Hi, small assembly shops and college automation labs keep asking us for a three-axis cantilever slide that they can order from the catalogue, bolt to a bench and use for picking, dispensing and driving screws. They have no machine builder. So it has to arrive assembled, connect without soldering or crimping, and wear out only parts they can reorder anywhere. The drives and controller sit in the customer's own cabinet, on 220 V single phase behind a 16 A breaker.

It needs working strokes of 550 mm along the base, 250 mm out and 100 mm up and down, at up to 1,000, 500 and 250 mm/s, with 5 kg on it including the tool. It should come back to a point within ±0.02 mm. The vertical axis mustn't drop when the power goes. It works indoors, in the dry, in ordinary workshop dust. While moving it must stay within 1,350 x 700 mm of bench and 550 mm of height, and it must weigh under 45 kg so that two people can lift it. The benches have M6 clearance holes on a 100 mm grid, bolted from below. Our tool plates stand upright: four M5 screws, 45 mm apart across and 56 mm up, with two 4 mm dowels 45 mm apart at mid-height.

I expect 300 a year. Aim for €2,600 to build, without drives and controller. We're a milling shop with a few fitters, our mill tables end at 1 m, and I can find about €12,000 for tooling across the whole product.

The designer's answer:

**What the far corner asks for**

The hard place is the tool at full reach. I estimate 12.2 kg riding on the base axis (X), another 5.1 kg on the outward axis (Y) and 0.5 kg on the vertical axis (Z). With the 5 kg payload, X moves about 23 kg, Y 10.6 kg and Z 5.5 kg. All of these need weighing on the first robot.

Each stroke needs room to stop in. X gets 586 mm between buffers, with limit sensors 17 mm before each one, which leaves 552 mm. Y gets 274 and 252 mm, Z 112 and 102 mm.

A toothed belt along X would be cheap and fast, but such axes usually repeat to 0.05 mm or worse. I need ±0.02 mm, so all three axes get ball screws. The cost aim makes them rolled C7 screws, since repeatability matters here more than lead accuracy. At 3,000 rpm the speeds fix the leads: 20, 10 and 5 mm.

Whirling fixes the X screw's diameter. It spans 742 mm between a fixed and a supported end. With a 13.5 mm root, the safe speed is 1.51 x 10⁸ x 13.5 / 742² = 3,700 rpm. A 12 mm screw with a 10 mm root would reach only 2,740 rpm, so X gets 16 mm. Y and Z are short and get 12 mm.

For the X motor, the limit stop decides. Of the 17 mm, 3 mm pass in the drive's delay, so the rest needs 1² / (2 x 0.014) = 36 m/s². The rotating parts act like some 20 kg more, so the force is 43 x 36 = 1,550 N. A 400 W motor peaks at 3.9 N m, or 1,100 N, which leaves no margin even with its lighter rotor. A 750 W motor peaks at 7.16 N m: 2π x 7.16 / 0.020 x 0.9 = 2,020 N. Y and Z take 400 W motors on one 60 mm flange.

**Where the motors go**

X drives in line. At full travel the loop of its cable chain reaches about 1,190 mm, past the motor's end at 1,032 mm, so folding the motor back would save no length. Z drives in line too, and its motor ends 490 mm above the bench.

Y can't. In line, its motor would end about 144 mm beyond the X centreline, where the raised run of the X chain lies (75 to 149 mm). The chain and tray would have to move out by some 70 mm, off the side of the X body, and use up nearly all of the 700 mm. So the Y motor lies back above its module and drives through two 22-tooth pulleys and a 300 mm belt at 95 mm centres. The belt costs little accuracy: 0.1 mm of slack on a 110 mm pitch circumference is 0.009 mm at a 10 mm lead. The box that carries the motor slides on slots to tension it.

**An arm that stands on edge**

The Y module hangs against an upright 120 mm high and 15 mm thick, on a 12 mm foot. Y's moving load of 104 N acts 321 mm beyond the X carriage. A 120 x 15 mm plate laid flat would sag 0.5 mm over that length; on edge it sags under 0.01 mm. The twist from the load in front comes on top and isn't worked out yet. The upright itself ends 212 mm out, and the Y body carries the load on from there. A rib braces the upright at the drive end.

X runs on two 15 mm rails, 78 mm apart, with four blocks 78 mm apart along them. The hanging weight makes about 60 N m, or 60 / 0.078 / 2 = 385 N per block, which is little for this size. Y has two 12 mm rails, 57 mm apart, and four blocks. Z has room for one 12 mm rail with two blocks, 35 mm apart.

The worst case is a tool that jams. At 1.9 N m the Z screw pushes 2,150 N. The tool face stands 118 mm in front of the Y rails' balls, so each Y block takes 2,150 x 118 / 57 / 2 = 2.2 kN, and about 3 kN with its sideways share. The catalogue static rating is about 3.9 kN. The motor's full 3.9 N m would double that load, so the Z drive is limited to 1.9 N m. At full reach the same jam puts 2,150 x 389 / 78 / 2 = 5.4 kN on an X block, and about 8 kN with the forward lever and the direct share, against a static rating of some 16 kN.

Sideways it fails: at 3.9 N m the Y screw pushes 2,095 N, or 96 N m at 46 mm from the Z rail's balls, and the two Z blocks are rated at about 25 N m each. The Y drive's limit must come down, and X's push on a low tool tip be worked out.

The tool plates set Z's width: screws 45 mm apart sit in the middle of two 9 mm ears, which makes the carriage 54 mm wide.

**Five dies and no moulds**

The X body milled from solid would start as a 16 kg billet. €12,000 pays for extrusion dies, at roughly €2,000 each, but not for casting moulds as well. Three bodies and two covers are extruded in 6063; the flat Z cover is sawn from stock and saves a sixth die. The X body is 864 mm long, so its rail seats and shoulders can be milled in one clamping on a 1 m table.

End blocks, carriages, bracket and adapter are milled from 6061. In steel, the base plate, foot and upright alone would add 15 kg to an estimated 34.6 kg and break the 45 kg limit. Trays, chain supports and sensor flags are laser-cut 304 sheet, bent where needed. Retainers and bearing spacers are C45 steel.

The X body's floor is only 7 mm thick, so a 15 mm base plate under it carries the sixteen M6 threads for the bench, in two rows 100 mm apart.

**Screws that find their own line**

At each drive end, a pair of angular contact bearings holds the screw both ways. The tail bearing floats, because an aluminium body grows more than a steel screw: 742 x 11.5 x 10⁻⁶ x 20 K = 0.17 mm.

Each nut can shift 0.25 mm in its screw holes. The fitter bolts the carriage against its blocks, passes the screw in with the nut loose, fits the first bearing, runs the carriage up to it and then tightens the nut. On X and Y the first bearing is the drive end's; on Z it is the tail's. After the second bearing come motor and cover, on Y the cover first. Then the bracket goes on X, followed by Y, the rib, and Z on its adapter. The X tray slides onto the bare X body at the start; the Y tray, the chains and the cables come last.

For service, the X motor comes out with its coupling. To reach the Y belt, the rib comes off by three screws and the lid by five.

**Cables that roll**

Eight lines run through the X chain. The four for Z go on through the Y chain, with an earth wire from the Y tray. The thickest is 6 mm, so a 55 mm bend radius is nine diameters. Each chain's lower end is fixed in a tray and the slide tows the upper end. The Y and Z lines end in latched plugs at the near end of the X tray; the X motor's plugs are at the motor.

**Check against the brief**

- Strokes: met, 552, 252 and 102 mm between limits.
- Speeds: met at 3,000 rpm. Stopping before the buffers is to be tested.
- 5 kg: not fully shown. On estimated masses the X motor stops it in time, but block loads in a limit stop and the life of guides and screws have to be worked out.
- ±0.02 mm: to be tested. The model doesn't limit the nuts' play yet; the screw order must.
- No drop: holding is met, as gravity puts 54 N x 5 mm / 2π = 0.04 N m on a 1.3 N m brake. How far the slide sinks before the brake closes is to be tested.
- Space: met, about 1,205 x 625 x 490 mm with the chain loop at its furthest.
- Mass: to be weighed. The estimate is 34.6 kg; the pieces added up one by one come nearer 38 kg, still under 45 kg.
- Bench grid, tool plate and 1 m table: met, with M6 threads 100 mm apart both ways, M5 threads 45 x 56 mm apart, 4 mm dowel holes 45 mm apart at mid-height, and no milled piece over 864 mm.
- Supply: to be tested. 1,550 W is 7 A at 220 V, but the drives' losses, power factor and peaks come on top.
- Connection: met only if the cabinet's cables, which aren't part of this design, are bought with their sockets fitted, and the earth wire with a ring terminal for the stud in the X tray.
- Spares: partly met. Rails, blocks, bearings and belt are catalogue parts, but a new ball screw needs its ends machined. The spare-parts list, still to be written, needs a drawing of each screw, with its ends as modelled, so that ball screw suppliers can deliver it finished, with its nut; price and delivery time have to be asked.
- Build cost, tooling and hours for 300 a year: not costed, quotes are needed. Rolled screws, sawn Z cover and extruded bodies serve them.
- Dust: missed until the cleaning interval is known. The gaps beside the covers stay open for the carriages, and Y's upper one, 13.5 mm wide, faces up. Blocks, nuts and bearings rely on their own wipers and seals. Brush strips won't fit, as the X and Y carriages pass with only 1 to 1.5 mm to spare. So the manual must have rails and screws brushed clean through the gaps and greased; how often, a run in workshop dust has to show.

Three more weak spots stay open. The buffers are meant for a quarter of full speed; what a faster hit does has to be worked out. And a tool that jams level with the tool face leaves the Y blocks a factor of only about 1.3; one that jams some 40 mm in front of it uses up the Z blocks' static rating, and at some 50 mm the Y blocks' too. The Z drive's limit must drop to suit the longest tool, which the buyer has yet to name.

The third is the gravest. X and Y have no brakes, so if the mains fails they can coast into the buffers faster than a quarter of full speed, and 23 kg at up to 1 m/s can hurt a hand or fling off a workpiece. If the buyer agrees, the catalogue will therefore allow only X and Y drives with dynamic braking, which shorts the motor windings when the power goes; whether it slows both axes enough before the buffers is to be tested. If not, the axis concerned needs stronger buffers and the room for them, as a motor brake may close too late.

The model that follows has no cleaning interval yet. The interval, the braking test and the open points above hold up its release.

design.py (build123d, millimetres) builds the pieces and their assembly, and ends with product, the parts list, where each made piece names the folder of its shop programs. Its other words: bodies: what moves as one, the first standing still; joins: how the copies of a body hold; joints: a tree, each at 0 in the pose drawn; stops: copies that meet at the end of a range; loops: pins that close a linkage; couples: gears, screws, belts and cables; cables: drawn only; order: each copy with the way it comes from, and how far; show: about six seconds of the product at work; stands: false if it is held, hung or bolted down; mounted: what a wall, door or bench holds; yearly: how many are made in a year; spec: the ratings, loads, sizes and flows of such a product; drives: what moves each axis; tools: tool points with their payload; unit: two parts of one bought reducer or screw. Part 1 of 3:

FILE: design.py
"""Three-axis cantilever ball screw robot, 550 x 250 x 100, for 5 kg.

A module's pieces are drawn with x along the travel (tail to motor), y across and z up from the module's back.
The X module runs along the product's y, the Y module along its x.
"""
import math
from collections import defaultdict
from dataclasses import dataclass, replace
from functools import cache
from types import SimpleNamespace as Sizes

from build123d import *


UP, DOWN, FORE, AFT, LEFT, RIGHT = (0, 0, 1), (0, 0, -1), (1, 0, 0), (-1, 0, 0), (0, 1, 0), (0, -1, 0)
SIDES = (-1, 1)

# ---------------------------------------------------------------- Standard sizes
PITCH = {3: 0.5, 4: 0.7, 5: 0.8, 6: 1.0}
CLEARANCE = {3: 3.4, 4: 4.5, 5: 5.5, 6: 6.6}
COUNTERBORE = {3: 6.5, 4: 8, 5: 10, 6: 11}
CAP, BUTTON, SUNK, GRUB = "ISO4762", "ISO7380", "ISO10642", "ISO4026"
HEAD = {CAP: {3: (5.5, 3, 2.5), 4: (7, 4, 3), 5: (8.5, 5, 4), 6: (10, 6, 5)},  # across, high, key
        BUTTON: {3: (5.7, 1.65, 2), 4: (7.6, 2.2, 2.5)},
        SUNK: {4: (8.96, 2.48, 2.5)}}
WASHER = Sizes(bore=4.3, d=9, thick=0.8)  # ISO 7089 M4
LEAD_IN = 0.5
DOWEL_SLOT = Sizes(play=0.04, long=1)  # a piece that goes onto two pins has a hole for one and a slot for the other
DIE_RADIUS = 0.5
T_SLOT = Sizes(mouth=3.4, lip=1.5, width=6, depth=4.5, nut=5.5, nut_thick=1.8)  # for DIN 562 M3 square nuts

# ---------------------------------------------------------------- Bought units
# Servo flanges 60 and 80: pilot 50 and 70, bolt circle 70 and 90, shaft 14 x 30 and 19 x 35
FRAME_60 = dict(side=60, flange=7, pilot=50, bolt=24.75, shaft=14, reach=30, flute=12.2)
FRAME_80 = dict(side=80, flange=8, pilot=70, bolt=31.8, shaft=19, reach=35, flute=16.5)
PILOT_HIGH = 3
X_MOTOR = Sizes(**FRAME_80, length=154, cap=32, terminals=[(88, 114)])
Y_MOTOR = Sizes(**FRAME_60, length=130, cap=32, terminals=[(66, 90)])
Z_MOTOR = Sizes(**FRAME_60, length=167, cap=34, terminals=[(66, 83), (87, 106)])
TERMINAL = Sizes(width=20, high=11, encoder=18, step=4, screw=3.5)
PLUGS = {"Encoder plug": [(15, 14, 19), (13, 11, 11), (10, 9, 12)],  # wide, thick, long: hood, plug, socket
         "Power plug": [(10, 9, 11), (7.5, 7, 10)],
         "Brake plug": [(10, 6, 11), (7.5, 5, 10)],
         "Sensor plug": [(10, 7, 11), (7.5, 6, 10)]}

# Rails EGR15 and MGN12 with their blocks
RAIL_15 = Sizes(width=15, high=12.5, pitch=60, screw=4, length=16, bore=7.5, web=7.2)
RAIL_12 = Sizes(width=12, high=8, pitch=25, screw=3, length=8, bore=6, web=3.5)
BLOCK_15 = Sizes(rail=RAIL_15, width=34, high=24, long=56.8, steel=39.8, lift=4.5, across=26, along=26, screw=4, thread=6)
BLOCK_12 = Sizes(rail=RAIL_12, width=27, high=13, long=34.7, steel=21.7, lift=3, across=20, along=15, screw=3, thread=4)

# Ball screws 16 and 12: DIN 69051 nut flanges, ends for bearings 7001 and 7000
SCREW_16 = Sizes(d=16, nut=28, nut_long=47, flange=48, flats=40, bolt=(13.4, 13.4), screw=5,
                 journal=12, outer=28, stub=10, locknut=(20, 8), tail=(10, 26, 8), clip=(8, 16, 1))
SCREW_12 = Sizes(d=12, nut=24, nut_long=21, flange=40, flats=30, bolt=(8, 13.9), screw=4,
                 journal=10, outer=26, stub=8, locknut=(18, 6), tail=(8, 16, 5), clip=(7, 14, 0.9))
SCREW_12_FAST = Sizes(**{**vars(SCREW_12), "nut_long": 38.5})
NUT_FLANGE = 10
BEARING_WIDE, SPACER_LONG, SPACER_WALL = 8, 3, 2.5
RETAINER = Sizes(side=33, thick=4, spigot=1.5, gap=0.5, bolt=12)  # the gap under its flange lets the spigot squeeze the outer rings
BEARING_STACK = SPACER_LONG + 2 * BEARING_WIDE + RETAINER.spigot - RETAINER.gap
PULLEY = Sizes(teeth=22, d=33.9, flange=39, rim=1, face=11, hub=26, hub_long=8, clamp_long=10, slit=1)  # HTD 5M
BELT = Sizes(centres=95, wide=10, back=1.7, tooth=1.5, pitch=5, out=15)  # 300-5M; out: pulley face from the motor's face
SENSOR = Sizes(thick=6.4, out=13.7, top=14.5, foot=11, slot=5, deep=9, ear=4, long=26, holes=19)  # EE-SX672 pattern
JUNCTION = Sizes(long=22, wide=14, out=12, holes=30)
TIE = Sizes(eye=7, eye_thick=2, strap=1, wide=3.5, loop=6, high=6, head=4.5)
NIPPLES = {6: Sizes(across=7, collar=3.5, head=6.5, out=11, thread=5, grams=3.4), 4: Sizes(across=5, collar=2.5, head=4, out=7, thread=4, grams=1)}
EARTH = Sizes(ring=8, thick=0.8, long=14, barrel=4)
CHAIN = Sizes(pitch=46, high=35, radius=55, cheek=4, play=0.15, pin=12, pin_long=3.2, bar=18, bar_thick=4.5,
              stop=53, end_stop=39, sag=2, end=40, end_high=18, floor=4, comb=22, tooth=5, tooth_pitch=10, tie=52, pad=0.5, inserts=(24, 34), insert_drop=9)

# ---------------------------------------------------------------- Modules
BASE = Sizes(width=132, thick=15, rows=18, stand_rows=50, pitch=100, first=82, count=8)
# Heights are from the module's back, lengths from its tail
X = Sizes(name="X", length=864, half=67.5, wall=51, slot=29.5, axis=39, seat=14, rib=16.5, floor=7, top=81,
          block=BLOCK_15, rails=(-39, 39), rail_from=56, rail_to=794, rail_holes=13, blocks=(32, 110), block_screw=25,
          ball=SCREW_16, lead=20, motor=X_MOTOR, tail=54, fixed=796, plate=14, stub_end=842, coupling=(44, 46, 14),
          carriage=140, at=147, side=67.5, ear=10, wing=52, deck=62.5, slab=56.5, keel=(21, 19), notch=(16, 21.5),
          buffer=(12, 8, 4), near_buffers=[(-28, 50), (28, 50)], far_buffers=[(-28, 50), (28, 50)], nipple=6, grease=(71, -6, 57),
          sensors=(112, 141, 745), junction=830, flags=(60, 119), flag_high=64.5, blade=27,
          crown=[(0, 77), (31, 77), (54, 70), (56, 64)])
Y = Sizes(name="Y", length=406, half=51, wall=40, slot=18, axis=31, seat=12, rib=13.5, floor=8, top=67,
          block=BLOCK_12, rails=(-28.5, 28.5), rail_from=16, rail_to=390, rail_holes=15, blocks=(34, 76), block_screw=25,
          ball=SCREW_12_FAST, lead=10, motor=Y_MOTOR, tail=14, fixed=399, plate=13, stub_end=456,
          carriage=94, at=33, side=52, ear=10, wing=41, deck=52, slab=43, keel=(14.5, 13), notch=(15, 15.5),
          buffer=(8, 5, 3), near_buffers=[(18, 47)], far_buffers=[(18, 47)], nipple=6, grease=(60, 4, 46.5),
          sensors=(32, 60, 306), junction=372, flags=(29,), flag_high=53, blade=X.blade,
          crown=[(0, 63.5), (24, 63.5), (39.5, 58.5), (41, 53.5)])
Z = Sizes(name="Z", length=278, half=27, wall=38, slot=30, axis=30, seat=5, rib=13.5, floor=7, top=56,
          block=BLOCK_12, rails=(0,), rail_from=2, rail_to=192, rail_holes=8, blocks=(11.5, 46.5), block_screw=30,
          ball=SCREW_12, lead=5, motor=Z_MOTOR, tail=6, fixed=216, plate=8, stub_end=255, coupling=(32, 34, 10.5),
          carriage=90, at=113, side=27, ear=9, wing=43, deck=50, slab=20, notch=(10, 46),
          buffer=(8, 5, 3), near_buffers=[(-14, 23.5), (14, 23.5)], far_buffers=[(0, 46)], nipple=4, grease=(29, 0, 46.5),
          sensors=(60, 146, 173), junction=113, flags=(41,), flag_high=50.5, blade=16)
COVER_WALL, COVER_GAP = 2, 0.5
X_CAP = Sizes(thick=13, top_thick=5, crease=37, shoulder=45, port=(44, 69.5))
X_SEAT = Sizes(half=48, base=36, tower=34, top=60)
Y_BLOCK = Sizes(cap=12, bevel=(4, 48), boss=14, half=42, base=35, tower=22)
Z_CHANNEL = Sizes(half=21, bed=14.5, cap=4, cover=34, cover_at=51, lug=12, lug_top=12.5)
# Beds milled in the Z body with the rail's groove: their floor and flanks centre the tail block and the motor plate
Z_BEDS = Sizes(floor=6.5, tail=18, drive=15, run_out=6, corner=5.5, play=0.02)
Z_TAIL = Sizes(register=4, boss=20, arch=(14.3, 19, 3.2))  # the lower guide block runs under the arch
BOX = Sizes(deep=43, wide=60, below=33, above=31.5, wall=3, floor=13, boss=6, slide=2, window=44, sunk=(9.5, 5), lid=1.5, lid_in=1.5)

# ---------------------------------------------------------------- Bracket, adapter, sheet metal
BRACKET = Sizes(left=-280, right=70, foot=12, front=65, thick=15, high=120, y_tail=-455, y_middle=69)
RIB = Sizes(x=20, thick=12, long=58, web=36, toe=10)
Y_MOUNT = Sizes(rows=42.5, holes=(23, 123, 223, 323, 375), dowels=(33, 133, 233, 333))
ADAPTER = Sizes(thick=12, wide=58, long=222, rows=18.5, holes=(-100, -50, 50, 100), z_tail=-140, groove=(-17, 6, 5))
TRAY_SHEET, ARM_SHEET, FLAG_SHEET = 1.5, 3, 1
# The X tray carries the chain's lower run over the whole travel
X_TRAY = Sizes(long=1150, wide=90, inner=35, outer=24, lip=70, screws=(50, 250, 450, 650, 850))
Y_TRAY = Sizes(left=-447, long=500, wide=70, wall=20, studs=(-260, -110))
TAB = Sizes(front=36, wide=69, reach=87.5, corner=8)
SUPPORT = Sizes(left=-29, right=30, root=47, root_wide=22, drop=18)
FLAG = Sizes(tab=22, wide=9, holes=(9, 17), tip=9)
# The raised run of the X chain goes on from the loop to the tab that tows it
X_CHAIN = Sizes(wide=73, links=33, middle=112, lower=116, upper=273, opens=1)  # opens: 1 if its ends part as the axis advances
Y_CHAIN = Sizes(wide=54, links=12, middle=177, lower=-48.5, upper=-340, opens=-1)

# ---------------------------------------------------------------- Where the links stand
X_AT = Location(Plane((0, 0, BASE.thick), x_dir=LEFT, z_dir=UP))
X_CARRIAGE_AT = X_AT * Pos(X.at, 0, 0)
BRACKET_AT = Pos(0, X.at, BASE.thick + X.top)
Y_AT = BRACKET_AT * Location(Plane((BRACKET.y_tail, BRACKET.front + BRACKET.thick, BRACKET.foot + BRACKET.y_middle), x_dir=FORE, z_dir=LEFT))
Y_CARRIAGE_AT = Y_AT * Pos(Y.at, 0, 0)
BOX_AT = Y_AT * Pos(Y.length + Y.plate, 0, Y.axis)
ADAPTER_AT = Y_CARRIAGE_AT * Pos(Y.carriage / 2, 0, Y.top) * Rot(0, 0, -90)
Z_AT = ADAPTER_AT * Pos(ADAPTER.z_tail, 0, ADAPTER.thick)
Z_CARRIAGE_AT = Z_AT * Pos(Z.at, 0, 0)
SUPPORT_AT = Pos(ADAPTER_AT.position + Vector(0, 0, Y.side))
X_TRAY_AT = Pos(X.half, 0, BASE.thick)
Y_TRAY_AT = BRACKET_AT * Pos(Y_TRAY.left, BRACKET.front - Y_TRAY.wide, BRACKET.foot)
X_CHAIN_AT = Pos(X_CHAIN.middle, X_CHAIN.lower, BASE.thick + TRAY_SHEET + CHAIN.high / 2) * Rot(0, 0, 90)
Y_CHAIN_AT = Pos(Y_CHAIN.lower, Y_CHAIN.middle, Y_TRAY_AT.position.Z + TRAY_SHEET + CHAIN.high / 2) * Rot(0, 0, 180)
X_SPAN, Y_SPAN = X_CHAIN.upper - X_CHAIN.lower, Y_CHAIN.lower - Y_CHAIN.upper
X_UPPER_AT = X_CHAIN_AT * Pos(X_SPAN, 0, 2 * CHAIN.radius)
Y_UPPER_AT = Y_CHAIN_AT * Pos(Y_SPAN, 0, 2 * CHAIN.radius)
Y_MOTOR_AT = BOX_AT * Pos(0, -BELT.centres, 0) * Rot(90, 0, 0)
TAB.top = X_UPPER_AT.position.Z - CHAIN.high / 2 - BRACKET_AT.position.Z


def on_face(frame, origin, along, normal):
    return frame * Location(Plane(origin, x_dir=along, z_dir=normal))


# Earth points, each with the way that its wire leaves
EARTHS = {"base plate": on_face(X_AT, (X.length, -40, -BASE.thick / 2), RIGHT, FORE),
          "under X tray": on_face(X_TRAY_AT, (25, 905, 0), RIGHT, DOWN),
          "in X tray": on_face(X_TRAY_AT, (9, 18, TRAY_SHEET), LEFT, UP),
          "Y tray in": on_face(BRACKET_AT, (22, 57, BRACKET.foot + TRAY_SHEET), FORE, UP),
          "Y tray out": on_face(BRACKET_AT, (44, 48, BRACKET.foot + TRAY_SHEET), AFT, UP),
          "support": on_face(SUPPORT_AT, (-14, -75, ARM_SHEET), FORE, UP)}
# Cable ties: the bundle's width, and each eye's place with its screw's length and the sheet that this passes
TIES = {"Tab": Sizes(bundle=15, eyes=[(on_face(BRACKET_AT, (118.5, 81, TAB.top - ARM_SHEET), FORE, DOWN), 5, 0)]),
        "Foot": Sizes(bundle=15, eyes=[(on_face(BRACKET_AT, (48, X.carriage - 4, BRACKET.foot), LEFT, UP), 8, 0)]),
        "Box": Sizes(bundle=11, eyes=[(BOX_AT * Pos(BOX.floor / 2, y, BOX.wide / 2), 6, 0) for y in (0, -109)]),
        "Support": Sizes(bundle=19, eyes=[(SUPPORT_AT * Pos(25, -51, ARM_SHEET), 5, 0), (SUPPORT_AT * Pos(25, -14.5, ARM_SHEET), 10, ARM_SHEET)]),
        "Riser": Sizes(bundle=15, eyes=[(on_face(Z_AT, (248, Z.half, Z.slot), DOWN, LEFT), 6, T_SLOT.lip)])}
MOTOR_TIES = {"Y": Sizes(at=-105, half=Y_MOTOR.side / 2 - 1), "Z": Sizes(at=-54, half=Z_MOTOR.side / 2)}

# Travel from buffer to buffer
X.start, Y.start, Z.start = X.tail, Y.tail, Z_TAIL.register
X.stop, Y.stop, Z.stop = X.fixed, Y.length - Y_BLOCK.boss, Z.fixed
for m in (X, Y, Z):
    m.range = [m.start + m.buffer[1] - m.at, m.stop - m.buffer[1] - m.carriage - m.at]


# ---------------------------------------------------------------- Hole patterns
@dataclass
class Pattern:
    """Points on a face, and the way into it."""
    way: tuple
    points: list

    def moved(self, place):
        """The same pattern in the frame that holds this one at that place."""
        turn = Location((0, 0, 0), place.orientation)
        return replace(self, way=point(turn, self.way), points=[point(place, p) for p in self.points])

    def back(self, by):
        return [tuple(Vector(p) - Vector(self.way) * by) for p in self.points]


@dataclass
class Holes(Pattern):
    """kind: drill, tap or ream. depth is the wall's thickness if they go through. sunk: counterbore, across and deep. gallery: the core runs on so deep.
    slot: the last hole is a dowel's slot, in line with the one before."""
    kind: str
    d: float
    depth: float
    through: bool = False
    sunk: tuple = ()
    cone: float = 0
    gallery: float = 0
    slot: bool = False

    def slotted(self):
        return replace(self, slot=True)

    @property
    def core(self):
        return {"drill": self.d, "tap": self.d - PITCH.get(self.d, 0), "ream": self.d - 0.2}[self.kind]

    @property
    def drilled(self):
        return self.gallery or self.depth + (0 if self.through else {"drill": 0, "tap": 2 * PITCH.get(self.d, 0), "ream": 0.6}[self.kind])


@dataclass
class Screws(Pattern):
    """The points lie where the thread begins; grip is what lies under the head."""
    d: int
    length: int
    grip: float
    head: str = CAP

    def tapped(self, through=0):
        return Holes(self.way, self.points, "tap", self.d, through or self.length - self.grip + 2 * PITCH[self.d], bool(through))

    def cleared(self, thick, gap=0):
        sunk = thick + gap - self.grip
        return Holes(self.way, self.back(thick + gap), "drill", CLEARANCE[self.d], thick, True,
                     (COUNTERBORE[self.d], sunk) if sunk > 0 else (), HEAD[SUNK][self.d][0] if self.head == SUNK and sunk == 0 else 0)


@dataclass
class Dowels(Pattern):
    """ISO 2338 pins, half in each piece, or driven through the one and so deep into the other."""
    d: int
    length: int
    deep: float = 0

    @property
    def seated(self):
        return self.deep or self.length / 2

    def seats(self):
        return Holes(self.way, self.points, "ream", self.d, self.seated)

    def sockets(self, through=0):
        return Holes(tuple(-Vector(self.way)), self.points, "ream", self.d, through or self.length - self.seated + 0.5, bool(through))


def point(place, p):
    return tuple(round(v, 3) + 0.0 for v in (place * Pos(p)).position)


def square(x, half, y=0, z=0):
    return [(x, y + a * half, z + b * half) for a in SIDES for b in SIDES]


def rail_stations(m):
    return [(m.rail_from + m.rail_to) / 2 + (k - (m.rail_holes - 1) / 2) * m.block.rail.pitch for k in range(m.rail_holes)]


def block_holes(b):
    return [(a * b.along / 2, c * b.across / 2, b.high) for a in SIDES for c in SIDES]


# In each module's frame (rails), its carriage's (blocks, nut, flag) and its motor's face (motor)
for m in (X, Y, Z):
    rail, across, high = m.block.rail, *(m.ball.bolt[::-1] if m is Z else m.ball.bolt)
    m.outward = -1 if m is Z else 1  # the side that has the sensors
    m.rail_screws = Screws(DOWN, [(x, y, m.seat) for y in m.rails for x in rail_stations(m)], rail.screw, rail.length, rail.web)
    m.block_screws = Screws(DOWN, [(x + a, y + b, m.seat + c) for y in m.rails for x in m.blocks for a, b, c in block_holes(m.block)],
                            m.block.screw, m.block_screw, m.block_screw - m.block.thread + 0.8)
    m.nut_way, m.nut_face = (-1, m.carriage - m.notch[0]) if m is Z else (1, m.notch[0])  # the Z nut goes in from above, clear of the blocks
    m.nut_screws = Screws((m.nut_way, 0, 0), [(m.nut_face, a * across, m.axis + b * high) for a in SIDES for b in SIDES],
                          m.ball.screw, 20, NUT_FLANGE, BUTTON if m is Z else CAP)
    m.grease_side = -1 if m is X else 1
    m.flag_screws = Screws((0, -m.outward, 0), [(at + m.outward * x, m.outward * m.side, m.flag_high) for at in m.flags for x in FLAG.holes], 3, 5, FLAG_SHEET, BUTTON)
    m.retainer_screws = Screws(AFT, square(BEARING_STACK, RETAINER.bolt, z=m.axis), 3, 10, RETAINER.thick + RETAINER.gap)
    m.motor_screws = Screws(AFT, square(0, m.motor.bolt), 5, 16 if m is X else 14, m.motor.flange)

BASE_STATIONS = [BASE.first + k * BASE.pitch for k in range(BASE.count)]
STAND_THREADS = Holes(UP, [(x, s * BASE.stand_rows, -BASE.thick) for x in BASE_STATIONS for s in SIDES], "tap", 6, BASE.thick, True)  # bolted from below
STAND_DOWELS = Holes(UP, [(x, 0, -BASE.thick) for x in (BASE_STATIONS[0], BASE_STATIONS[-1])], "ream", 6, 8)
BASE_SCREWS = Screws(DOWN, [(x, s * BASE.rows, 0) for x in BASE_STATIONS for s in SIDES], 5, 16, X.floor)
X_END_HOLES = [(0, s * y, z) for s in SIDES for y, z in ((61, 6.5), (62.5, 40.5))]
X_CAP_SCREWS = Screws(FORE, X_END_HOLES, 4, 16, 7)
X_PLATE_SCREWS = Screws(AFT, X_END_HOLES, 4, 20, 9)
X_PLATE_DOWELS = Dowels(AFT, [(0, s * 42, X.floor) for s in SIDES], 4, 12)  # they centre the motor's pilot on the screw
X_PORTS = [(0, s * X_CAP.port[0], X_CAP.port[1]) for s in SIDES]
X_COVER_SCREWS = Screws(AFT, X_PORTS, 3, 16, 10)
X_COVER_PINS = Dowels(FORE, X_PORTS, 3, 8)
X_CAP_SOCKETS = replace(X_COVER_PINS.sockets(), kind="drill", d=3.2)  # the cover's pins lie in them with play
X_SEAT_SCREWS = Screws(DOWN, [(x, y, X.seat) for x in (5, 15) for y in X.rails], 5, 30, X_SEAT.base - X.seat)
X_SEAT_DOWELS = Dowels(DOWN, [(10, s * 44.5, X.seat) for s in SIDES], 4, 28, 6)
Y_BOSS_SCREWS = Screws(DOWN, [(0, s * 30, Y.seat) for s in SIDES], 4, 30, Y_BLOCK.base - Y.seat)
Y_BOSS_DOWELS = Dowels(DOWN, [(0, s * 37, Y.seat) for s in SIDES], 4, 28, 6)
Y_END_SCREWS = Screws(AFT, [(0, s * 44, 7) for s in SIDES], 4, 16, 8)
COVER_SCREWS = Screws(DOWN, [(0, s * 10, 0) for s in SIDES], 3, 6, COVER_WALL, BUTTON)
Y_COVER_AT = Y.crown[0][1] - COVER_WALL
Y_COVER_STATIONS, Z_COVER_STATIONS = (Y_BLOCK.boss / 2, Y.length - Y_BLOCK.boss / 2), (0, Z.fixed + 4.5)
BOX_SCREWS = Screws(AFT, [(0, a * 22, b * 22) for a in SIDES for b in SIDES], 4, 16, BOX.floor - BOX.sunk[1] + WASHER.thick)
LID_SCREWS = Screws(AFT, [(BOX.deep, y, s * 24.75) for y in (-BELT.centres - 25, -BELT.centres / 2 + 10) for s in SIDES] + [(BOX.deep, BOX.below - 5, 0)], 3, 8, BOX.lid, BUTTON)
Z_CAP_SCREWS = Screws(FORE, [(0, s * y, z) for s in SIDES for y, z in ((22.5, 7), (24, 22))], 3, 12, Z_CHANNEL.cap, BUTTON)  # the upper pair lies in line with the buffers
Z_PLATE_SCREWS = Screws(AFT, [(0, s * 23.5, 12.5) for s in SIDES], 3, 12, 4.5)
Z_LUG_SCREWS = Screws(UP, [(-6, s * 7.5, Z_BEDS.floor) for s in SIDES], 3, 10, 3.2)
Z_SEAT_SCREWS = Screws(UP, [(x, s * 7.5, Z_BEDS.floor) for x in (5, 15) for s in SIDES], 3, 10, 3.2)
# One pin under the middle of the bearing pair: the seat swivels into line with the ball screw before its screws are tightened
Z_SEAT_DOWELS = Dowels(UP, [(SPACER_LONG + BEARING_WIDE, 0, Z_BEDS.floor)], 6, 12)
TOOL_THREADS = Holes(DOWN, [(x, s * (Z.side - Z.ear / 2), Z.top) for x in (17, 73) for s in SIDES], "tap", 5, 8)  # tool face
TOOL_DOWELS = Holes(DOWN, [(Z.carriage / 2, s * (Z.side - Z.ear / 2), Z.top) for s in SIDES], "ream", 4, 7)

# In the bracket's frame
EAR = X.side - X.ear / 2
UPRIGHT_MIDDLE, UPRIGHT_BACK = BRACKET.front + BRACKET.thick / 2, BRACKET.front + BRACKET.thick
Y_ROWS = [BRACKET.foot + BRACKET.y_middle + s * Y_MOUNT.rows for s in SIDES]
FOOT_SCREWS = Screws(DOWN, [(s * EAR, y, 0) for s in SIDES for y in (10, 38, 102, 130)], 5, 16, 6.5)
FOOT_DOWELS = Dowels(DOWN, [(s * EAR, 56, 0) for s in SIDES], 4, 12)
UPRIGHT_SCREWS = Screws(UP, [(x, UPRIGHT_MIDDLE, BRACKET.foot) for x in range(-255, 46, 60)], 6, 16, 5.5)
UPRIGHT_DOWELS = Dowels(DOWN, [(x, UPRIGHT_MIDDLE, BRACKET.foot) for x in (-165, -45)], 6, 12)
RIB_SCREWS = Screws(LEFT, [(RIB.x, UPRIGHT_BACK, z) for z in Y_ROWS], 5, 14, 8.5)
RIB_FOOT_SCREWS = Screws(DOWN, [(RIB.x, UPRIGHT_BACK + RIB.long - 7, BRACKET.foot)], 6, 20, RIB.toe)
Y_SCREWS = Screws(LEFT, [(BRACKET.y_tail + x, UPRIGHT_BACK, z) for x in Y_MOUNT.holes[2:] for z in Y_ROWS], 5, 16, 8.5)
Y_DOWELS = Dowels(RIGHT, [(BRACKET.y_tail + x, UPRIGHT_BACK, Y_ROWS[0]) for x in Y_MOUNT.dowels[2:]], 6, 12)
TAB_SCREWS = Screws(AFT, [(BRACKET.right, y, BRACKET.foot / 2) for y in (48, 90)], 4, 12, ARM_SHEET, BUTTON)
TRAY_STUDS = [(x, Y_CHAIN.middle - X.at, BRACKET.foot) for x in Y_TRAY.studs]

# In the adapter's frame, and the Y carriage's
ADAPTER_SCREWS = Screws(DOWN, [(a * (Y.side - Y.ear / 2), b * 38, 0) for a in SIDES for b in SIDES], 5, 20, ADAPTER.thick)
ADAPTER_DOWELS = Dowels(DOWN, [(s * (Y.side - Y.ear / 2), 0, 0) for s in SIDES], 4, 12)
Z_SCREWS = Screws(UP, [(x, s * ADAPTER.rows, ADAPTER.thick) for x in ADAPTER.holes for s in SIDES], 4, 16, 7.5)
Z_DOWELS = Dowels(DOWN, [(s * 75, s * ADAPTER.rows, ADAPTER.thick) for s in SIDES], 4, 12)
SUPPORT_SCREWS = Screws(LEFT, [(Y.carriage / 2 + s * 10, -Y.side, 52.5) for s in SIDES], 3, 8, ARM_SHEET, BUTTON)

# In the product's frame
BASE_EARTH_SCREW = Screws(DOWN, [(0, 0, 0)], 4, 10, EARTH.thick).moved(EARTHS["base plate"])
TRAY_EARTH_SCREWS = Screws(DOWN, [point(EARTHS[name], (0, 0, -TRAY_SHEET)) for name in ("Y tray in", "Y tray out")], 4, 10, EARTH.thick + TRAY_SHEET)
for tie in TIES.values():
    tie.screws = [Screws(DOWN, [(0, 0, -under)], 3, length, TIE.eye_thick + under, BUTTON).moved(at) for at, length, under in tie.eyes]


def stud_hole(name, thick):
    return Holes(DOWN, [(0, 0, 0)], "drill", 4, thick, True).moved(EARTHS[name])


def floor_screws(chain, length, gap=0):
    """Through the floor of a chain's end bracket, in its frame."""
    return Screws(DOWN, [(-30, s * (chain.wide / 2 - 16), -CHAIN.high / 2 - gap) for s in SIDES], 4, length, CHAIN.floor + gap, SUNK)


def side_screws(chain):
    """Into the inserts in the side of a chain's end bracket, in its frame."""
    return Screws(LEFT, [(-x, -chain.wide / 2 - CHAIN.pad, -CHAIN.insert_drop) for x in CHAIN.inserts], 3, 8, ARM_SHEET, BUTTON)


X_TRAY_SCREWS = Screws(AFT, [(-T_SLOT.lip, y, X.slot) for y in X_TRAY.screws], 3, 5, TRAY_SHEET + T_SLOT.lip, BUTTON)  # in the tray's frame
X_LOWER_SCREWS = floor_screws(X_CHAIN, 12, TRAY_SHEET).moved(X_CHAIN_AT)
X_UPPER_SCREWS = floor_screws(X_CHAIN, 8).moved(X_UPPER_AT)
Y_LOWER_SCREWS = floor_screws(Y_CHAIN, 12, TRAY_SHEET).moved(Y_CHAIN_AT)
Y_UPPER_SCREWS = side_screws(Y_CHAIN).moved(Y_UPPER_AT)


def buffer_holes(m, x, way, through=0):
    return Holes(way, [(x, *at) for at in (m.near_buffers if way is AFT else m.far_buffers)], "tap", m.buffer[2], through or m.buffer[1] + 1.5, bool(through))


def grease_way(m):
    """From the nipple in the carriage's side, across and down onto the ball screw. The rails are greased through the open gaps beside the cover."""
    (x, y, z), under = m.grease, m.seat + m.block.high if m is Z else m.keel[1]
    return [Holes((0, -m.grease_side, 0), [(x, m.grease_side * m.side, z)], "tap", m.nipple, NIPPLES[m.nipple].thread + 2, gallery=m.side - abs(y) + 3),
            Holes(UP, [(x, y, under)], "drill", 3 if m is Z else 4, z - under)]


def carriage_holes(m):
    under = m.seat + m.block.high
    return [m.block_screws.cleared(m.deck - under), m.nut_screws.tapped(), m.flag_screws.tapped(), *grease_way(m),
            Holes(m.nut_screws.way, [(m.nut_face, 0, m.axis)], "drill", m.ball.d + 2, m.carriage - m.notch[0], True)]


def to(frame, source=Location()):
    """From the source's frame into this one."""
    return frame.inverse() * source


X_SEAT_HOLES = [X_SEAT_SCREWS.cleared(X_SEAT.base - X.seat), X_SEAT_DOWELS.sockets(X_SEAT.base - X.seat)]
Y_BOSS_HOLES = [Y_BOSS_SCREWS.cleared(Y_BLOCK.base - Y.seat), Y_BOSS_DOWELS.sockets(Y_BLOCK.base - Y.seat), COVER_SCREWS.moved(Pos(0, 0, Y_COVER_AT)).tapped()]
X_SEAT_STATIONS = (X.tail - BEARING_STACK, X.fixed)
TAB_THREADS = [s.moved(to(BRACKET_AT)).tapped(ARM_SHEET) for s in (X_UPPER_SCREWS, *TIES["Tab"].screws)]
SUPPORT_THREADS = [TIES["Support"].screws[0].moved(to(SUPPORT_AT)).tapped(ARM_SHEET)]

HOLES = {
    "Base plate": [BASE_SCREWS.tapped(), STAND_DOWELS, STAND_THREADS, BASE_EARTH_SCREW.moved(to(X_AT)).tapped()],
    "X body": [X.rail_screws.tapped(), BASE_SCREWS.cleared(X.floor),
               *[h.moved(Pos(x, 0, 0)) for x in X_SEAT_STATIONS for h in (X_SEAT_SCREWS.tapped(), X_SEAT_DOWELS.seats())],
               X_CAP_SCREWS.tapped(), *[h.moved(Pos(X.length, 0, 0)) for h in (X_PLATE_SCREWS.tapped(), X_PLATE_DOWELS.seats())]],
    "X cover": [X_COVER_PINS.moved(Pos(COVER_GAP, 0, 0)).seats(), X_COVER_SCREWS.moved(Pos(X.length, 0, 0)).tapped()],
    "X end cap": [X_CAP_SCREWS.cleared(X_CAP.thick), X_CAP_SOCKETS],
    "X motor plate": [X_PLATE_SCREWS.cleared(X.plate), X_COVER_SCREWS.cleared(X.plate), X.motor_screws.moved(Pos(X.plate, 0, X.axis)).tapped(X.plate),
                      Holes(AFT, X_PLATE_DOWELS.back(X.plate), "ream", X_PLATE_DOWELS.d, X.plate, True).slotted()],
    "X bearing seat": [*X_SEAT_HOLES, X.retainer_screws.tapped(), buffer_holes(X, 0, FORE)],
    "X tail seat": [*X_SEAT_HOLES, buffer_holes(X, BEARING_STACK, AFT)],
    "X carriage": [*carriage_holes(X), *[h.moved(to(X_CARRIAGE_AT, BRACKET_AT)) for h in (FOOT_SCREWS.tapped(), FOOT_DOWELS.seats())]],
    "Bracket foot": [FOOT_SCREWS.cleared(BRACKET.foot), FOOT_DOWELS.sockets().slotted(), UPRIGHT_SCREWS.cleared(BRACKET.foot), UPRIGHT_DOWELS.seats(),
                     RIB_FOOT_SCREWS.tapped(BRACKET.foot), TAB_SCREWS.tapped(), Y_LOWER_SCREWS.moved(to(BRACKET_AT)).tapped(BRACKET.foot),
                     Holes(DOWN, TRAY_STUDS, "drill", CLEARANCE[4], BRACKET.foot, True), *[s.moved(to(BRACKET_AT)).tapped() for s in (TRAY_EARTH_SCREWS, *TIES["Foot"].screws)]],
    "Bracket upright": [Y_SCREWS.cleared(BRACKET.thick), RIB_SCREWS.cleared(BRACKET.thick), Y_DOWELS.seats(), UPRIGHT_SCREWS.tapped(), UPRIGHT_DOWELS.sockets().slotted()],
    "Bracket rib": [RIB_SCREWS.tapped(), RIB_FOOT_SCREWS.cleared(RIB.toe)],
    "Y body": [Y.rail_screws.tapped(), Y_END_SCREWS.moved(Pos(Y.length, 0, 0)).tapped(),
               *[h.moved(Pos(x, 0, 0)) for x in Y_COVER_STATIONS for h in (Y_BOSS_SCREWS.tapped(), Y_BOSS_DOWELS.seats())],
               replace(Y_SCREWS, way=UP, points=[(x, s * Y_MOUNT.rows, 0) for s in SIDES for x in Y_MOUNT.holes]).tapped(),
               replace(Y_DOWELS, way=DOWN, points=[(x, s * Y_MOUNT.rows, 0) for s in SIDES for x in Y_MOUNT.dowels]).sockets().slotted()],
    "Y cover": [COVER_SCREWS.moved(Pos(x, 0, Y_COVER_AT)).cleared(COVER_WALL) for x in Y_COVER_STATIONS],
    "Y tail block": [*[h.moved(Pos(Y_BLOCK.boss / 2, 0, 0)) for h in Y_BOSS_HOLES], buffer_holes(Y, Y_BLOCK.boss, AFT)],
    "Y drive block": [*[h.moved(Pos(-Y_BLOCK.boss / 2, 0, 0)) for h in Y_BOSS_HOLES], buffer_holes(Y, -Y_BLOCK.boss, FORE), Y_END_SCREWS.cleared(Y.plate),
                      Y.retainer_screws.moved(Pos(Y.fixed - Y.length, 0, 0)).tapped(), BOX_SCREWS.moved(Pos(Y.plate, 0, Y.axis)).tapped()],
    "Y carriage": [*carriage_holes(Y), SUPPORT_SCREWS.tapped(), TIES["Support"].screws[1].moved(to(Y_CARRIAGE_AT)).tapped(),
                   *[h.moved(to(Y_CARRIAGE_AT, ADAPTER_AT)) for h in (ADAPTER_SCREWS.tapped(), ADAPTER_DOWELS.seats())]],
    "Belt box": [Y.motor_screws.moved(Pos(0, -BELT.centres, 0) * Rot(0, 0, 180)).tapped(), LID_SCREWS.tapped(),
                 *[s.moved(to(BOX_AT)).tapped() for s in TIES["Box"].screws]],
    "Belt box lid": [LID_SCREWS.cleared(BOX.lid)],
    "Adapter": [ADAPTER_SCREWS.cleared(ADAPTER.thick), ADAPTER_DOWELS.sockets().slotted(), Z_SCREWS.cleared(ADAPTER.thick), Z_DOWELS.seats().slotted()],
    "Z body": [Z.rail_screws.tapped(Z.seat), Z_CAP_SCREWS.tapped(), Z_PLATE_SCREWS.moved(Pos(Z.length, 0, 0)).tapped(),
               Z_LUG_SCREWS.moved(Pos(Z.length, 0, 0)).cleared(Z_BEDS.floor), Z_SEAT_SCREWS.moved(Pos(Z.fixed, 0, 0)).cleared(Z_BEDS.floor),
               Z_SEAT_DOWELS.moved(Pos(Z.fixed, 0, 0)).sockets(Z_BEDS.floor), *[h.moved(to(Z_AT, ADAPTER_AT)) for h in (Z_SCREWS.tapped(), Z_DOWELS.sockets())]],
    "Z cover": [COVER_SCREWS.moved(Pos(x, 0, 0)).cleared(COVER_WALL) for x in Z_COVER_STATIONS],
    "Z tail block": [Z_CAP_SCREWS.cleared(Z_CHANNEL.cap), COVER_SCREWS.moved(Pos(Z_COVER_STATIONS[0], 0, Z_CHANNEL.cover_at)).tapped(),
                     buffer_holes(Z, Z.start, AFT, Z.start + Z_CHANNEL.cap)],
    "Z bearing seat": [Z_SEAT_SCREWS.tapped(), Z_SEAT_DOWELS.seats(), Z.retainer_screws.tapped(), buffer_holes(Z, 0, FORE),
                       COVER_SCREWS.moved(Pos(Z_COVER_STATIONS[1] - Z.fixed, 0, Z_CHANNEL.cover_at)).tapped()],
    "Z motor plate": [Z_PLATE_SCREWS.cleared(Z.plate), Z_LUG_SCREWS.tapped(Z_CHANNEL.lug_top - Z_BEDS.floor), Z.motor_screws.moved(Pos(Z.plate, 0, Z.axis)).tapped(Z.plate)],
    "Z carriage": [*carriage_holes(Z), TOOL_THREADS, TOOL_DOWELS],
    "Retainer": [Screws(AFT, square(0, RETAINER.bolt), 3, 10, RETAINER.thick).cleared(RETAINER.thick)],
    "X tray": [X_TRAY_SCREWS.cleared(TRAY_SHEET, T_SLOT.lip),
               *[h.moved(to(X_TRAY_AT)) for h in (X_LOWER_SCREWS.cleared(TRAY_SHEET), stud_hole("under X tray", TRAY_SHEET), stud_hole("in X tray", TRAY_SHEET))]],
    "Y tray": [Holes(UP, TRAY_STUDS, "drill", 4, TRAY_SHEET, True).moved(to(Y_TRAY_AT, BRACKET_AT)),
               *[s.moved(to(Y_TRAY_AT)).cleared(TRAY_SHEET) for s in (Y_LOWER_SCREWS, TRAY_EARTH_SCREWS)]],
    "Harness tab": [TAB_SCREWS.cleared(ARM_SHEET), *TAB_THREADS],
    "Y chain support": [SUPPORT_SCREWS.moved(to(SUPPORT_AT, Y_CARRIAGE_AT)).cleared(ARM_SHEET), stud_hole("support", ARM_SHEET).moved(to(SUPPORT_AT)), *SUPPORT_THREADS,
                        *[s.moved(to(SUPPORT_AT)).cleared(ARM_SHEET) for s in (Y_UPPER_SCREWS, TIES["Support"].screws[1])]],
    "Flag": [Holes(LEFT, [(x, 0, 0) for x in FLAG.holes], "drill", CLEARANCE[3], FLAG_SHEET, True)],
}


# ---------------------------------------------------------------- Features
def outline(corners, radius=0, plane=Plane.XY):
    """A sketch through the corners; a third number is that corner's own radius."""
    with BuildSketch(plane) as sketch:
        with BuildLine():
            Polyline([c[:2] for c in corners], close=True)
        make_face()
        radii = {(round(c[0], 3), round(c[1], 3)): c[2] if len(c) > 2 else radius for c in corners}
        for r in sorted(set(radii.values()) - {0}, reverse=True):
            fillet([v for v in sketch.vertices() if radii.get((round(v.X, 3), round(v.Y, 3))) == r], r)
    return sketch.sketch


def both(half):
    """A half outline with its mirror image."""
    half = [c for c in half if c[0]]
    return half + [(-c[0], *c[1:]) for c in reversed(half)]


def oblong(a0, a1, b0, b1):
    return [(a0, b0), (a1, b0), (a1, b1), (a0, b1)]


def along_x(corners, x0, x1, radius=0, mode=Mode.ADD):
    extrude(outline(corners, radius, Plane.YZ.offset(x0)), x1 - x0, dir=FORE, mode=mode)


def along_y(corners, y0, y1, radius=0, mode=Mode.ADD):
    extrude(outline(corners, radius, Plane.XZ.offset(-y0)), y1 - y0, dir=LEFT, mode=mode)


def along_z(corners, z0, z1, radius=0, mode=Mode.ADD):
    extrude(outline(corners, radius, Plane.XY.offset(z0)), z1 - z0, dir=UP, mode=mode)


def turned(profile, y=0, z=0, mode=Mode.ADD):
    """A profile of (x, diameter) revolved about a line along x."""
    section = outline([(x, d / 2) for x, d in profile], plane=Plane((0, y, z)))
    revolve(section, Axis((0, y, z), FORE), mode=mode)


def barrel(d, x0, x1, bore=0, y=0, z=0, mode=Mode.ADD):
    turned([(x0, bore), (x1, bore), (x1, d), (x0, d)], y, z, mode)


def seat_bore(d, mouth, floor, y=0, z=0):
    """An H7 bore along x with its lead-in."""
    turned([(mouth, 0), (mouth, d + 2 * LEAD_IN), (mouth + math.copysign(LEAD_IN, floor - mouth), d), (floor, d), (floor, 0)], y, z, Mode.SUBTRACT)


def drill(patterns):
    for h in patterns:
        with Locations(*[Plane(p, z_dir=-Vector(h.way)) for p in h.points]):
            if h.cone:
                Cone(h.d / 2, h.cone / 2, (h.cone - h.d) / 2, align=(Align.CENTER, Align.CENTER, Align.MAX), mode=Mode.SUBTRACT)
            for d, depth in filter(None, [(h.d, h.depth), h.sunk, h.drilled > h.depth and (h.core, h.drilled)]):
                Cylinder(d / 2, depth, align=(Align.CENTER, Align.CENTER, Align.MAX), mode=Mode.SUBTRACT)
        if h.slot:
            before, last = map(Vector, h.points[-2:])
            with BuildSketch(Plane(last, x_dir=last - before, z_dir=h.way)) as slot:
                SlotCenterToCenter(DOWEL_SLOT.long, h.d + DOWEL_SLOT.play)
            extrude(slot.sketch, h.depth, dir=h.way, mode=Mode.SUBTRACT)


# ---------------------------------------------------------------- Base plate, extruded bodies and covers
def make_base_plate():
    with BuildPart() as plate:
        along_z(oblong(0, X.length, -BASE.width / 2, BASE.width / 2), -BASE.thick, 0)
        drill(HOLES["Base plate"])
    return plate.part


def t_slot(m):
    lower = [(m.half, -T_SLOT.mouth / 2), (m.half - T_SLOT.lip, -T_SLOT.mouth / 2), (m.half - T_SLOT.lip, -T_SLOT.width / 2, 0), (m.half - T_SLOT.depth, -T_SLOT.width / 2)]
    return [(c[0], m.slot + s * c[1], *c[2:]) for s, run in ((1, lower), (-1, lower[::-1])) for c in run]


X.section = both([(65.5, 0), (X.half, 2), *t_slot(X), (X.half, X_CAP.shoulder), (64, X.wall), (62, X.wall), (58.5, 45), (58.5, 37), (60.5, 35),
                  (60.5, 24), (63.5, 21), (63.5, 14), (57, 10.5), (55, X.floor), (49, X.floor), (49, X.rib), (27, X.rib), (27, X.floor)])
Y.section = both([(24, 1.5), (25.5, 0), (47.5, 0), (Y.half, 3.5), *t_slot(Y), (Y.half, 37), (48.5, Y.wall), (47, Y.wall), (47, 26), (44, 23),
                  (44, Y.rib), (19, Y.rib), (19, Y.floor)])
Z.section = both([(Z.half, 0, 3), *t_slot(Z), (Z.half, Z.wall), (Z_CHANNEL.half, Z.wall), (Z_CHANNEL.half, Z.rib), (Z_CHANNEL.bed, Z.rib), (Z_CHANNEL.bed, Z.floor)])
X.seat_edge, Y.seat_edge = 50, 43
Z_GROOVE = (-RAIL_12.width / 2, RAIL_12.width / 2 + 0.5)


def make_body(m):
    """A channel with a slot in each side; the rails lie against milled shoulders."""
    with BuildPart() as body:
        along_x(m.section, 0, m.length, DIE_RADIUS)
        if m is Z:
            (near, far), r = Z_GROOVE, RAIL_12.width / 2
            along_z([(0, near), (m.rail_to + r, near, r), (m.rail_to + r, far, r), (0, far)], m.seat, m.floor, mode=Mode.SUBTRACT)
            for mouth, end, half in ((0, m.start + Z_BEDS.run_out, Z_BEDS.tail), (m.length, m.fixed - Z_BEDS.run_out, Z_BEDS.drive)):
                along_z([(mouth, -half), (end, -half, Z_BEDS.corner), (end, half, Z_BEDS.corner), (mouth, half)], Z_BEDS.floor, m.rib, mode=Mode.SUBTRACT)
        else:
            for s in SIDES:
                along_x(oblong(s * (m.rails[1] - m.block.rail.width / 2), s * m.seat_edge, m.seat, m.rib), 0, m.length, mode=Mode.SUBTRACT)
            for x0, x1 in ((0, m.rail_from), (m.rail_to, m.length)):
                along_x(oblong(-m.seat_edge, m.seat_edge, m.seat, m.rib), x0, x1, mode=Mode.SUBTRACT)
        drill(HOLES[f"{m.name} body"])
    return body.part


def crowned(m, below, inset=0, plane=Plane.YZ):
    """A face with the cover's crown, closed by the half outline below it."""
    (_, top), (flat, _), (edge, edge_high), (lip, lip_high) = m.crown
    shoulder = (edge - 0.8 * inset, edge_high - 0.65 * inset)
    with BuildSketch(plane) as sketch:
        with BuildLine():
            Line((0, top - inset), (flat, top - inset))
            TangentArc((flat, top - inset), shoulder, tangent=(1, 0))
            Polyline(shoulder, (lip - inset, lip_high), *below)
            mirror(about=Plane.YZ)
        make_face()
    return sketch.sketch


def cover_ends(m):
    """The sawn covers stop short of the end blocks; that of X is drawn against the motor plate, and that of Z lies on its tail block."""
    return COVER_GAP - Z_CHANNEL.cap * (m is Z), m.length - COVER_GAP * (m is not X)


def cover_profile(m):
    with BuildPart() as cover:
        underside = [(0, m.crown[-1][1])]
        extrude(crowned(m, underside), m.length, dir=FORE)
        extrude(crowned(m, underside, COVER_WALL), m.length, dir=FORE, mode=Mode.SUBTRACT)
        if m is X:  # beads for the end screws and pins
            y, z = X_CAP.port
            for s in SIDES:
                along_x([(s * (y - 3.5), z + 5.5), (s * (y - 3.5), z - 3.5, 3), (s * (y + 3.5), z - 3.5, 3), (s * (y + 3.5), z + 3)], 0, m.length)
    return cover.part


def make_cover(m):
    with BuildPart() as cover:
        if m is Z:
            along_x(oblong(-Z_CHANNEL.cover / 2, Z_CHANNEL.cover / 2, 0, COVER_WALL), *cover_ends(m))
        else:
            add(cover_profile(m))
            along_x(oblong(-m.half, m.half, 0, m.top), *cover_ends(m), mode=Mode.INTERSECT)
        drill(HOLES[f"{m.name} cover"])
    return cover.part


# ---------------------------------------------------------------- End blocks and bearing seats
X_END_SIDES = [(X.half, X_CAP.shoulder), (X.half, 2), (X.half - 2, 0), (0, 0)]
Y_END_SIDES = [(Y.half, 37), (Y.half, 3.5), (Y.half - 3, 0.5), (0, 0.5)]
TAIL_POCKET, X_TAIL_POCKET = 8.5, 9.5
LIP = 2
PILOT_DEEP = PILOT_HIGH + 0.5
Z_SHAFT_HOLE = Z.coupling[0] + 2


def fixed_bores(m, face, back):
    """The seat of the bearing pair, and the lip behind it."""
    seat_bore(m.ball.outer, face, face - BEARING_STACK + SPACER_LONG, z=m.axis)
    barrel(m.ball.outer - 2 * LIP, back, face, z=m.axis, mode=Mode.SUBTRACT)


def make_x_end_cap():
    with BuildPart() as cap:
        extrude(crowned(X, X_END_SIDES), X_CAP.thick, dir=AFT)
        top = X.crown[0][1]
        along_y([(-X_CAP.thick, X_CAP.crease), (-X_CAP.top_thick, top), (-X_CAP.thick, top)], -X.half, X.half, mode=Mode.SUBTRACT)
        drill(HOLES["X end cap"])
    return cap.part


def make_x_motor_plate():
    with BuildPart() as plate:
        extrude(crowned(X, X_END_SIDES), X.plate, dir=FORE)
        seat_bore(X.motor.pilot, X.plate, 0, z=X.axis)
        drill(HOLES["X motor plate"])
    return plate.part


X_SEAT_SECTION = both([(X_SEAT.half, X.seat), (X_SEAT.half, X_SEAT.base), (X_SEAT.tower, X_SEAT.base), (X_SEAT.tower, X_SEAT.top)])


def make_x_bearing_seat():
    with BuildPart() as seat:
        along_x(X_SEAT_SECTION, 0, BEARING_STACK)
        fixed_bores(X, BEARING_STACK, 0)
        drill(HOLES["X bearing seat"])
    return seat.part


def make_x_tail_seat():
    with BuildPart() as seat:
        along_x(X_SEAT_SECTION, 0, BEARING_STACK)
        seat_bore(X.ball.tail[1], BEARING_STACK, BEARING_STACK - X_TAIL_POCKET, z=X.axis)  # the bearing floats in it
        barrel(X.ball.tail[1] - 2 * LIP, 0, BEARING_STACK, z=X.axis, mode=Mode.SUBTRACT)
        drill(HOLES["X tail seat"])
    return seat.part


Y_BOSS_SECTION = both([(Y_BLOCK.half, Y.seat), (Y_BLOCK.half, Y_BLOCK.base), (Y_BLOCK.tower, Y_BLOCK.base, 3.5), (Y_BLOCK.tower, Y_COVER_AT, 2)])


def make_y_tail_block():
    with BuildPart() as block:
        extrude(crowned(Y, Y_END_SIDES), Y_BLOCK.cap, dir=AFT)
        top, (deep, crease) = Y.crown[0][1], Y_BLOCK.bevel
        along_y([(-Y_BLOCK.cap, crease), (deep - Y_BLOCK.cap, top), (-Y_BLOCK.cap, top)], -Y.half, Y.half, mode=Mode.SUBTRACT)
        along_x(Y_BOSS_SECTION, 0, Y_BLOCK.boss)
        seat_bore(Y.ball.tail[1], Y.tail, Y.tail - TAIL_POCKET, z=Y.axis)
        drill(HOLES["Y tail block"])
    return block.part


def make_y_drive_block():
    with BuildPart() as block:
        extrude(crowned(Y, Y_END_SIDES), Y.plate, dir=FORE)
        along_x(Y_BOSS_SECTION, -Y_BLOCK.boss, 0)
        fixed_bores(Y, Y.plate, -Y_BLOCK.boss)
        drill(HOLES["Y drive block"])
    return block.part


def make_z_tail_block():
    """The lower stop: its register stands in the body's bed on two legs, and carries the tail bearing between two buffers."""
    half, top, (wide, high, corner) = Z_BEDS.tail - Z_BEDS.play, Z_CHANNEL.cover_at, Z_TAIL.arch
    with BuildPart() as block:
        along_x(both([(Z.half, 0, 3), (Z.half, 48), (half + 2, top)]), -Z_CHANNEL.cap, 0)
        along_x(both([(wide, high, corner), (wide, Z_BEDS.floor), (half, Z_BEDS.floor, 1), (half, top, 1)]), 0, Z_TAIL.register)
        barrel(Z_TAIL.boss, Z_TAIL.register, Z.tail, z=Z.axis)
        seat_bore(Z.ball.tail[1], Z.tail, Z.tail - TAIL_POCKET, z=Z.axis)
        drill(HOLES["Z tail block"])
    return block.part


def make_z_bearing_seat():
    tongue, half = Z_CHANNEL.bed - 0.5, Z_CHANNEL.half - 2
    with BuildPart() as seat:
        along_x(both([(tongue, Z_BEDS.floor, 1), (tongue, Z.rib + 0.5, 6), (half, 20), (half, 47), (half - 4, Z_CHANNEL.cover_at)]), 0, BEARING_STACK)
        fixed_bores(Z, BEARING_STACK, 0)
        drill(HOLES["Z bearing seat"])
    return seat.part


def make_z_motor_plate():
    half, lug = Z.motor.side / 2, Z_BEDS.drive - Z_BEDS.play
    with BuildPart() as plate:
        along_x(oblong(-half, half, Z.axis - half, Z.axis + half), 0, Z.plate, 3)
        along_x(oblong(-lug, lug, Z_BEDS.floor, Z_CHANNEL.lug_top), -Z_CHANNEL.lug, 0, 1)  # it fits the body's bed, and centres the motor on the screw
        seat_bore(Z.motor.pilot, Z.plate, Z.plate - PILOT_DEEP, z=Z.axis)
        barrel(Z_SHAFT_HOLE, 0, Z.plate, z=Z.axis, mode=Mode.SUBTRACT)
        drill(HOLES["Z motor plate"])
    return plate.part


def make_retainer(ball):
    half = RETAINER.side / 2
    with BuildPart() as retainer:
        along_x(oblong(-half, half, -half, half), 0, RETAINER.thick, half - RETAINER.bolt)
        barrel(ball.outer - 0.2, -RETAINER.spigot, 0)
        barrel(ball.outer - 2 * LIP, -RETAINER.spigot, RETAINER.thick, mode=Mode.SUBTRACT)
        drill(HOLES["Retainer"])
    return retainer.part


def make_spacer(ball):
    with BuildPart() as spacer:
        barrel(ball.journal + 2 * SPACER_WALL, 0, SPACER_LONG, bore=ball.journal + 0.05)
    return spacer.part


# ---------------------------------------------------------------- Carriages
NUT_PLAY = 0.6  # the nut floats, on its screws too, until it is tightened in line with the bearings
FORK_GAP = 1
Z_REBATE = Sizes(side=Z.half - FORK_GAP, top=Z.slot + SENSOR.top + FORK_GAP)  # in the Z carriage's wing, clear of the sensors' forks
Z_LEDGES = Sizes(high=3, gap=0.5)  # under the Z carriage: one is the blocks' shoulder, the other stands clear of them


def nut_floor(m):
    return m.nut_face + m.nut_way * (m.ball.nut_long + 0.5)

def make_carriage(m):
    """It lies on the guide blocks and holds the nut; its ears rise past the cover on both sides."""
    under = m.seat + m.block.high
    keel = [] if m is Z else [m.keel, (m.keel[0], under)]
    shoulder = m.rails[-1] - m.block.width / 2  # the ground sides of one rail's blocks lie against it, and square the carriage and its nut
    with BuildPart() as carriage:
        along_x(both([*keel, (m.slab, under), (m.slab, m.wing), (m.side, m.wing), (m.side, m.top), (m.side - m.ear, m.top), (m.side - m.ear, m.deck)]), 0, m.carriage)
        deep, size = m.notch  # room for the nut's flange
        if m is Z:
            along_x(oblong(-m.side, m.side, 0, size), m.nut_face, m.carriage, mode=Mode.SUBTRACT)
            for flanks in ((-m.slab, shoulder), (shoulder + m.block.width + Z_LEDGES.gap, m.slab)):
                along_x(oblong(*flanks, under - Z_LEDGES.high, under), 0, m.nut_face)
        else:
            along_x(oblong(-size, size, 0, m.deck), 0, deep, mode=Mode.SUBTRACT)
            along_x(oblong(m.keel[0], shoulder, m.keel[1], under), m.nut_face, m.carriage)
        seat_bore(m.ball.nut + NUT_PLAY, m.nut_face, nut_floor(m), z=m.axis)
        if m is Z:  # the nut's seat opens toward the guide block, and a rebate passes the sensors
            along_x(oblong(-6, 6, under, m.axis), nut_floor(m), m.nut_face, mode=Mode.SUBTRACT)
            along_x(oblong(m.outward * m.side, m.outward * Z_REBATE.side, m.wing, Z_REBATE.top), 0, m.nut_face, mode=Mode.SUBTRACT)
        drill(HOLES[f"{m.name} carriage"])
    return carriage.part


# ---------------------------------------------------------------- Belt box
BOX_TOP = -BELT.centres - BOX.above


def make_belt_box():
    """It carries the Y motor, and slides on four slots to tension the belt."""
    half, inner, boss = BOX.wide / 2, BOX.wide / 2 - BOX.wall, BOX.boss
    top, bottom, waist = BOX_TOP + BOX.wall, BOX.below - BOX.wall, LID_SCREWS.points[2][1]
    side = [(top, inner - boss), (top + 8, inner - boss, 2), (top + 8, inner), (waist - 4, inner), (waist - 4, inner - boss, 2), (waist + 4, inner - boss, 2),
            (waist + 4, inner), (bottom, inner), (bottom, 4), (bottom - boss, 4, 2)]
    with BuildPart() as box:
        along_x(oblong(BOX_TOP, BOX.below, -half, half), 0, BOX.deep, 1.5)
        along_x(side + [(c[0], -c[1], *c[2:]) for c in reversed(side)], BOX.floor, BOX.deep, 3.5, Mode.SUBTRACT)
        seat_bore(Y.motor.pilot, 0, BOX.floor, y=-BELT.centres)
        with BuildSketch(Plane.YZ):
            SlotCenterToCenter(2 * BOX.slide, BOX.window)
            with Locations(*[p[1:] for p in BOX_SCREWS.points]):
                SlotCenterToCenter(2 * BOX.slide, CLEARANCE[4])
        extrude(amount=BOX.floor, mode=Mode.SUBTRACT)
        with BuildSketch(Plane.YZ.offset(BOX.floor)):  # the screws' heads lie below the belt
            with Locations(*[p[1:] for p in BOX_SCREWS.points]):
                SlotCenterToCenter(2 * BOX.slide, BOX.sunk[0])
        extrude(amount=-BOX.sunk[1], mode=Mode.SUBTRACT)
        drill(HOLES["Belt box"])
    return box.part


LID_OUTLINE = oblong(BOX_TOP + BOX.lid_in, BOX.below - BOX.lid_in, BOX.lid_in - BOX.wide / 2, BOX.wide / 2 - BOX.lid_in)


def make_belt_box_lid():
    with BuildPart() as lid:
        along_x(LID_OUTLINE, BOX.deep, BOX.deep + BOX.lid, 2)
        drill(HOLES["Belt box lid"])
    return lid.part


# ---------------------------------------------------------------- Bracket and adapter
def make_bracket_foot():
    with BuildPart() as foot:
        along_z([(BRACKET.left, 0, 8), (BRACKET.right, 0, 2), (BRACKET.right, X.carriage, 2), (-X.side - 10, X.carriage, 20),
                 (BRACKET.left, UPRIGHT_BACK + 10, 8)], 0, BRACKET.foot)
        drill(HOLES["Bracket foot"])
    return foot.part


def make_bracket_upright():
    top = BRACKET.foot + BRACKET.high
    with BuildPart() as upright:
        along_y([(BRACKET.left, BRACKET.foot), (BRACKET.right, BRACKET.foot), (BRACKET.right, top, 2), (BRACKET.left, top, 2)], BRACKET.front, UPRIGHT_BACK)
        drill(HOLES["Bracket upright"])
    return upright.part


def make_bracket_rib():
    """It comes off by two screws in front and one in its toe, to open the belt box."""
    y, z, top = UPRIGHT_BACK, BRACKET.foot, BRACKET.foot + BRACKET.high
    with BuildPart() as rib:
        along_x([(y, z), (y + RIB.long, z), (y + RIB.long, z + RIB.toe), (y + RIB.web, z + RIB.toe, 5.5), (y + RIB.web, z + 65, 5),
                 (y + 13, top - 7, 2), (y + 2, top), (y, top)], RIB.x - RIB.thick / 2, RIB.x + RIB.thick / 2)
        drill(HOLES["Bracket rib"])
    return rib.part
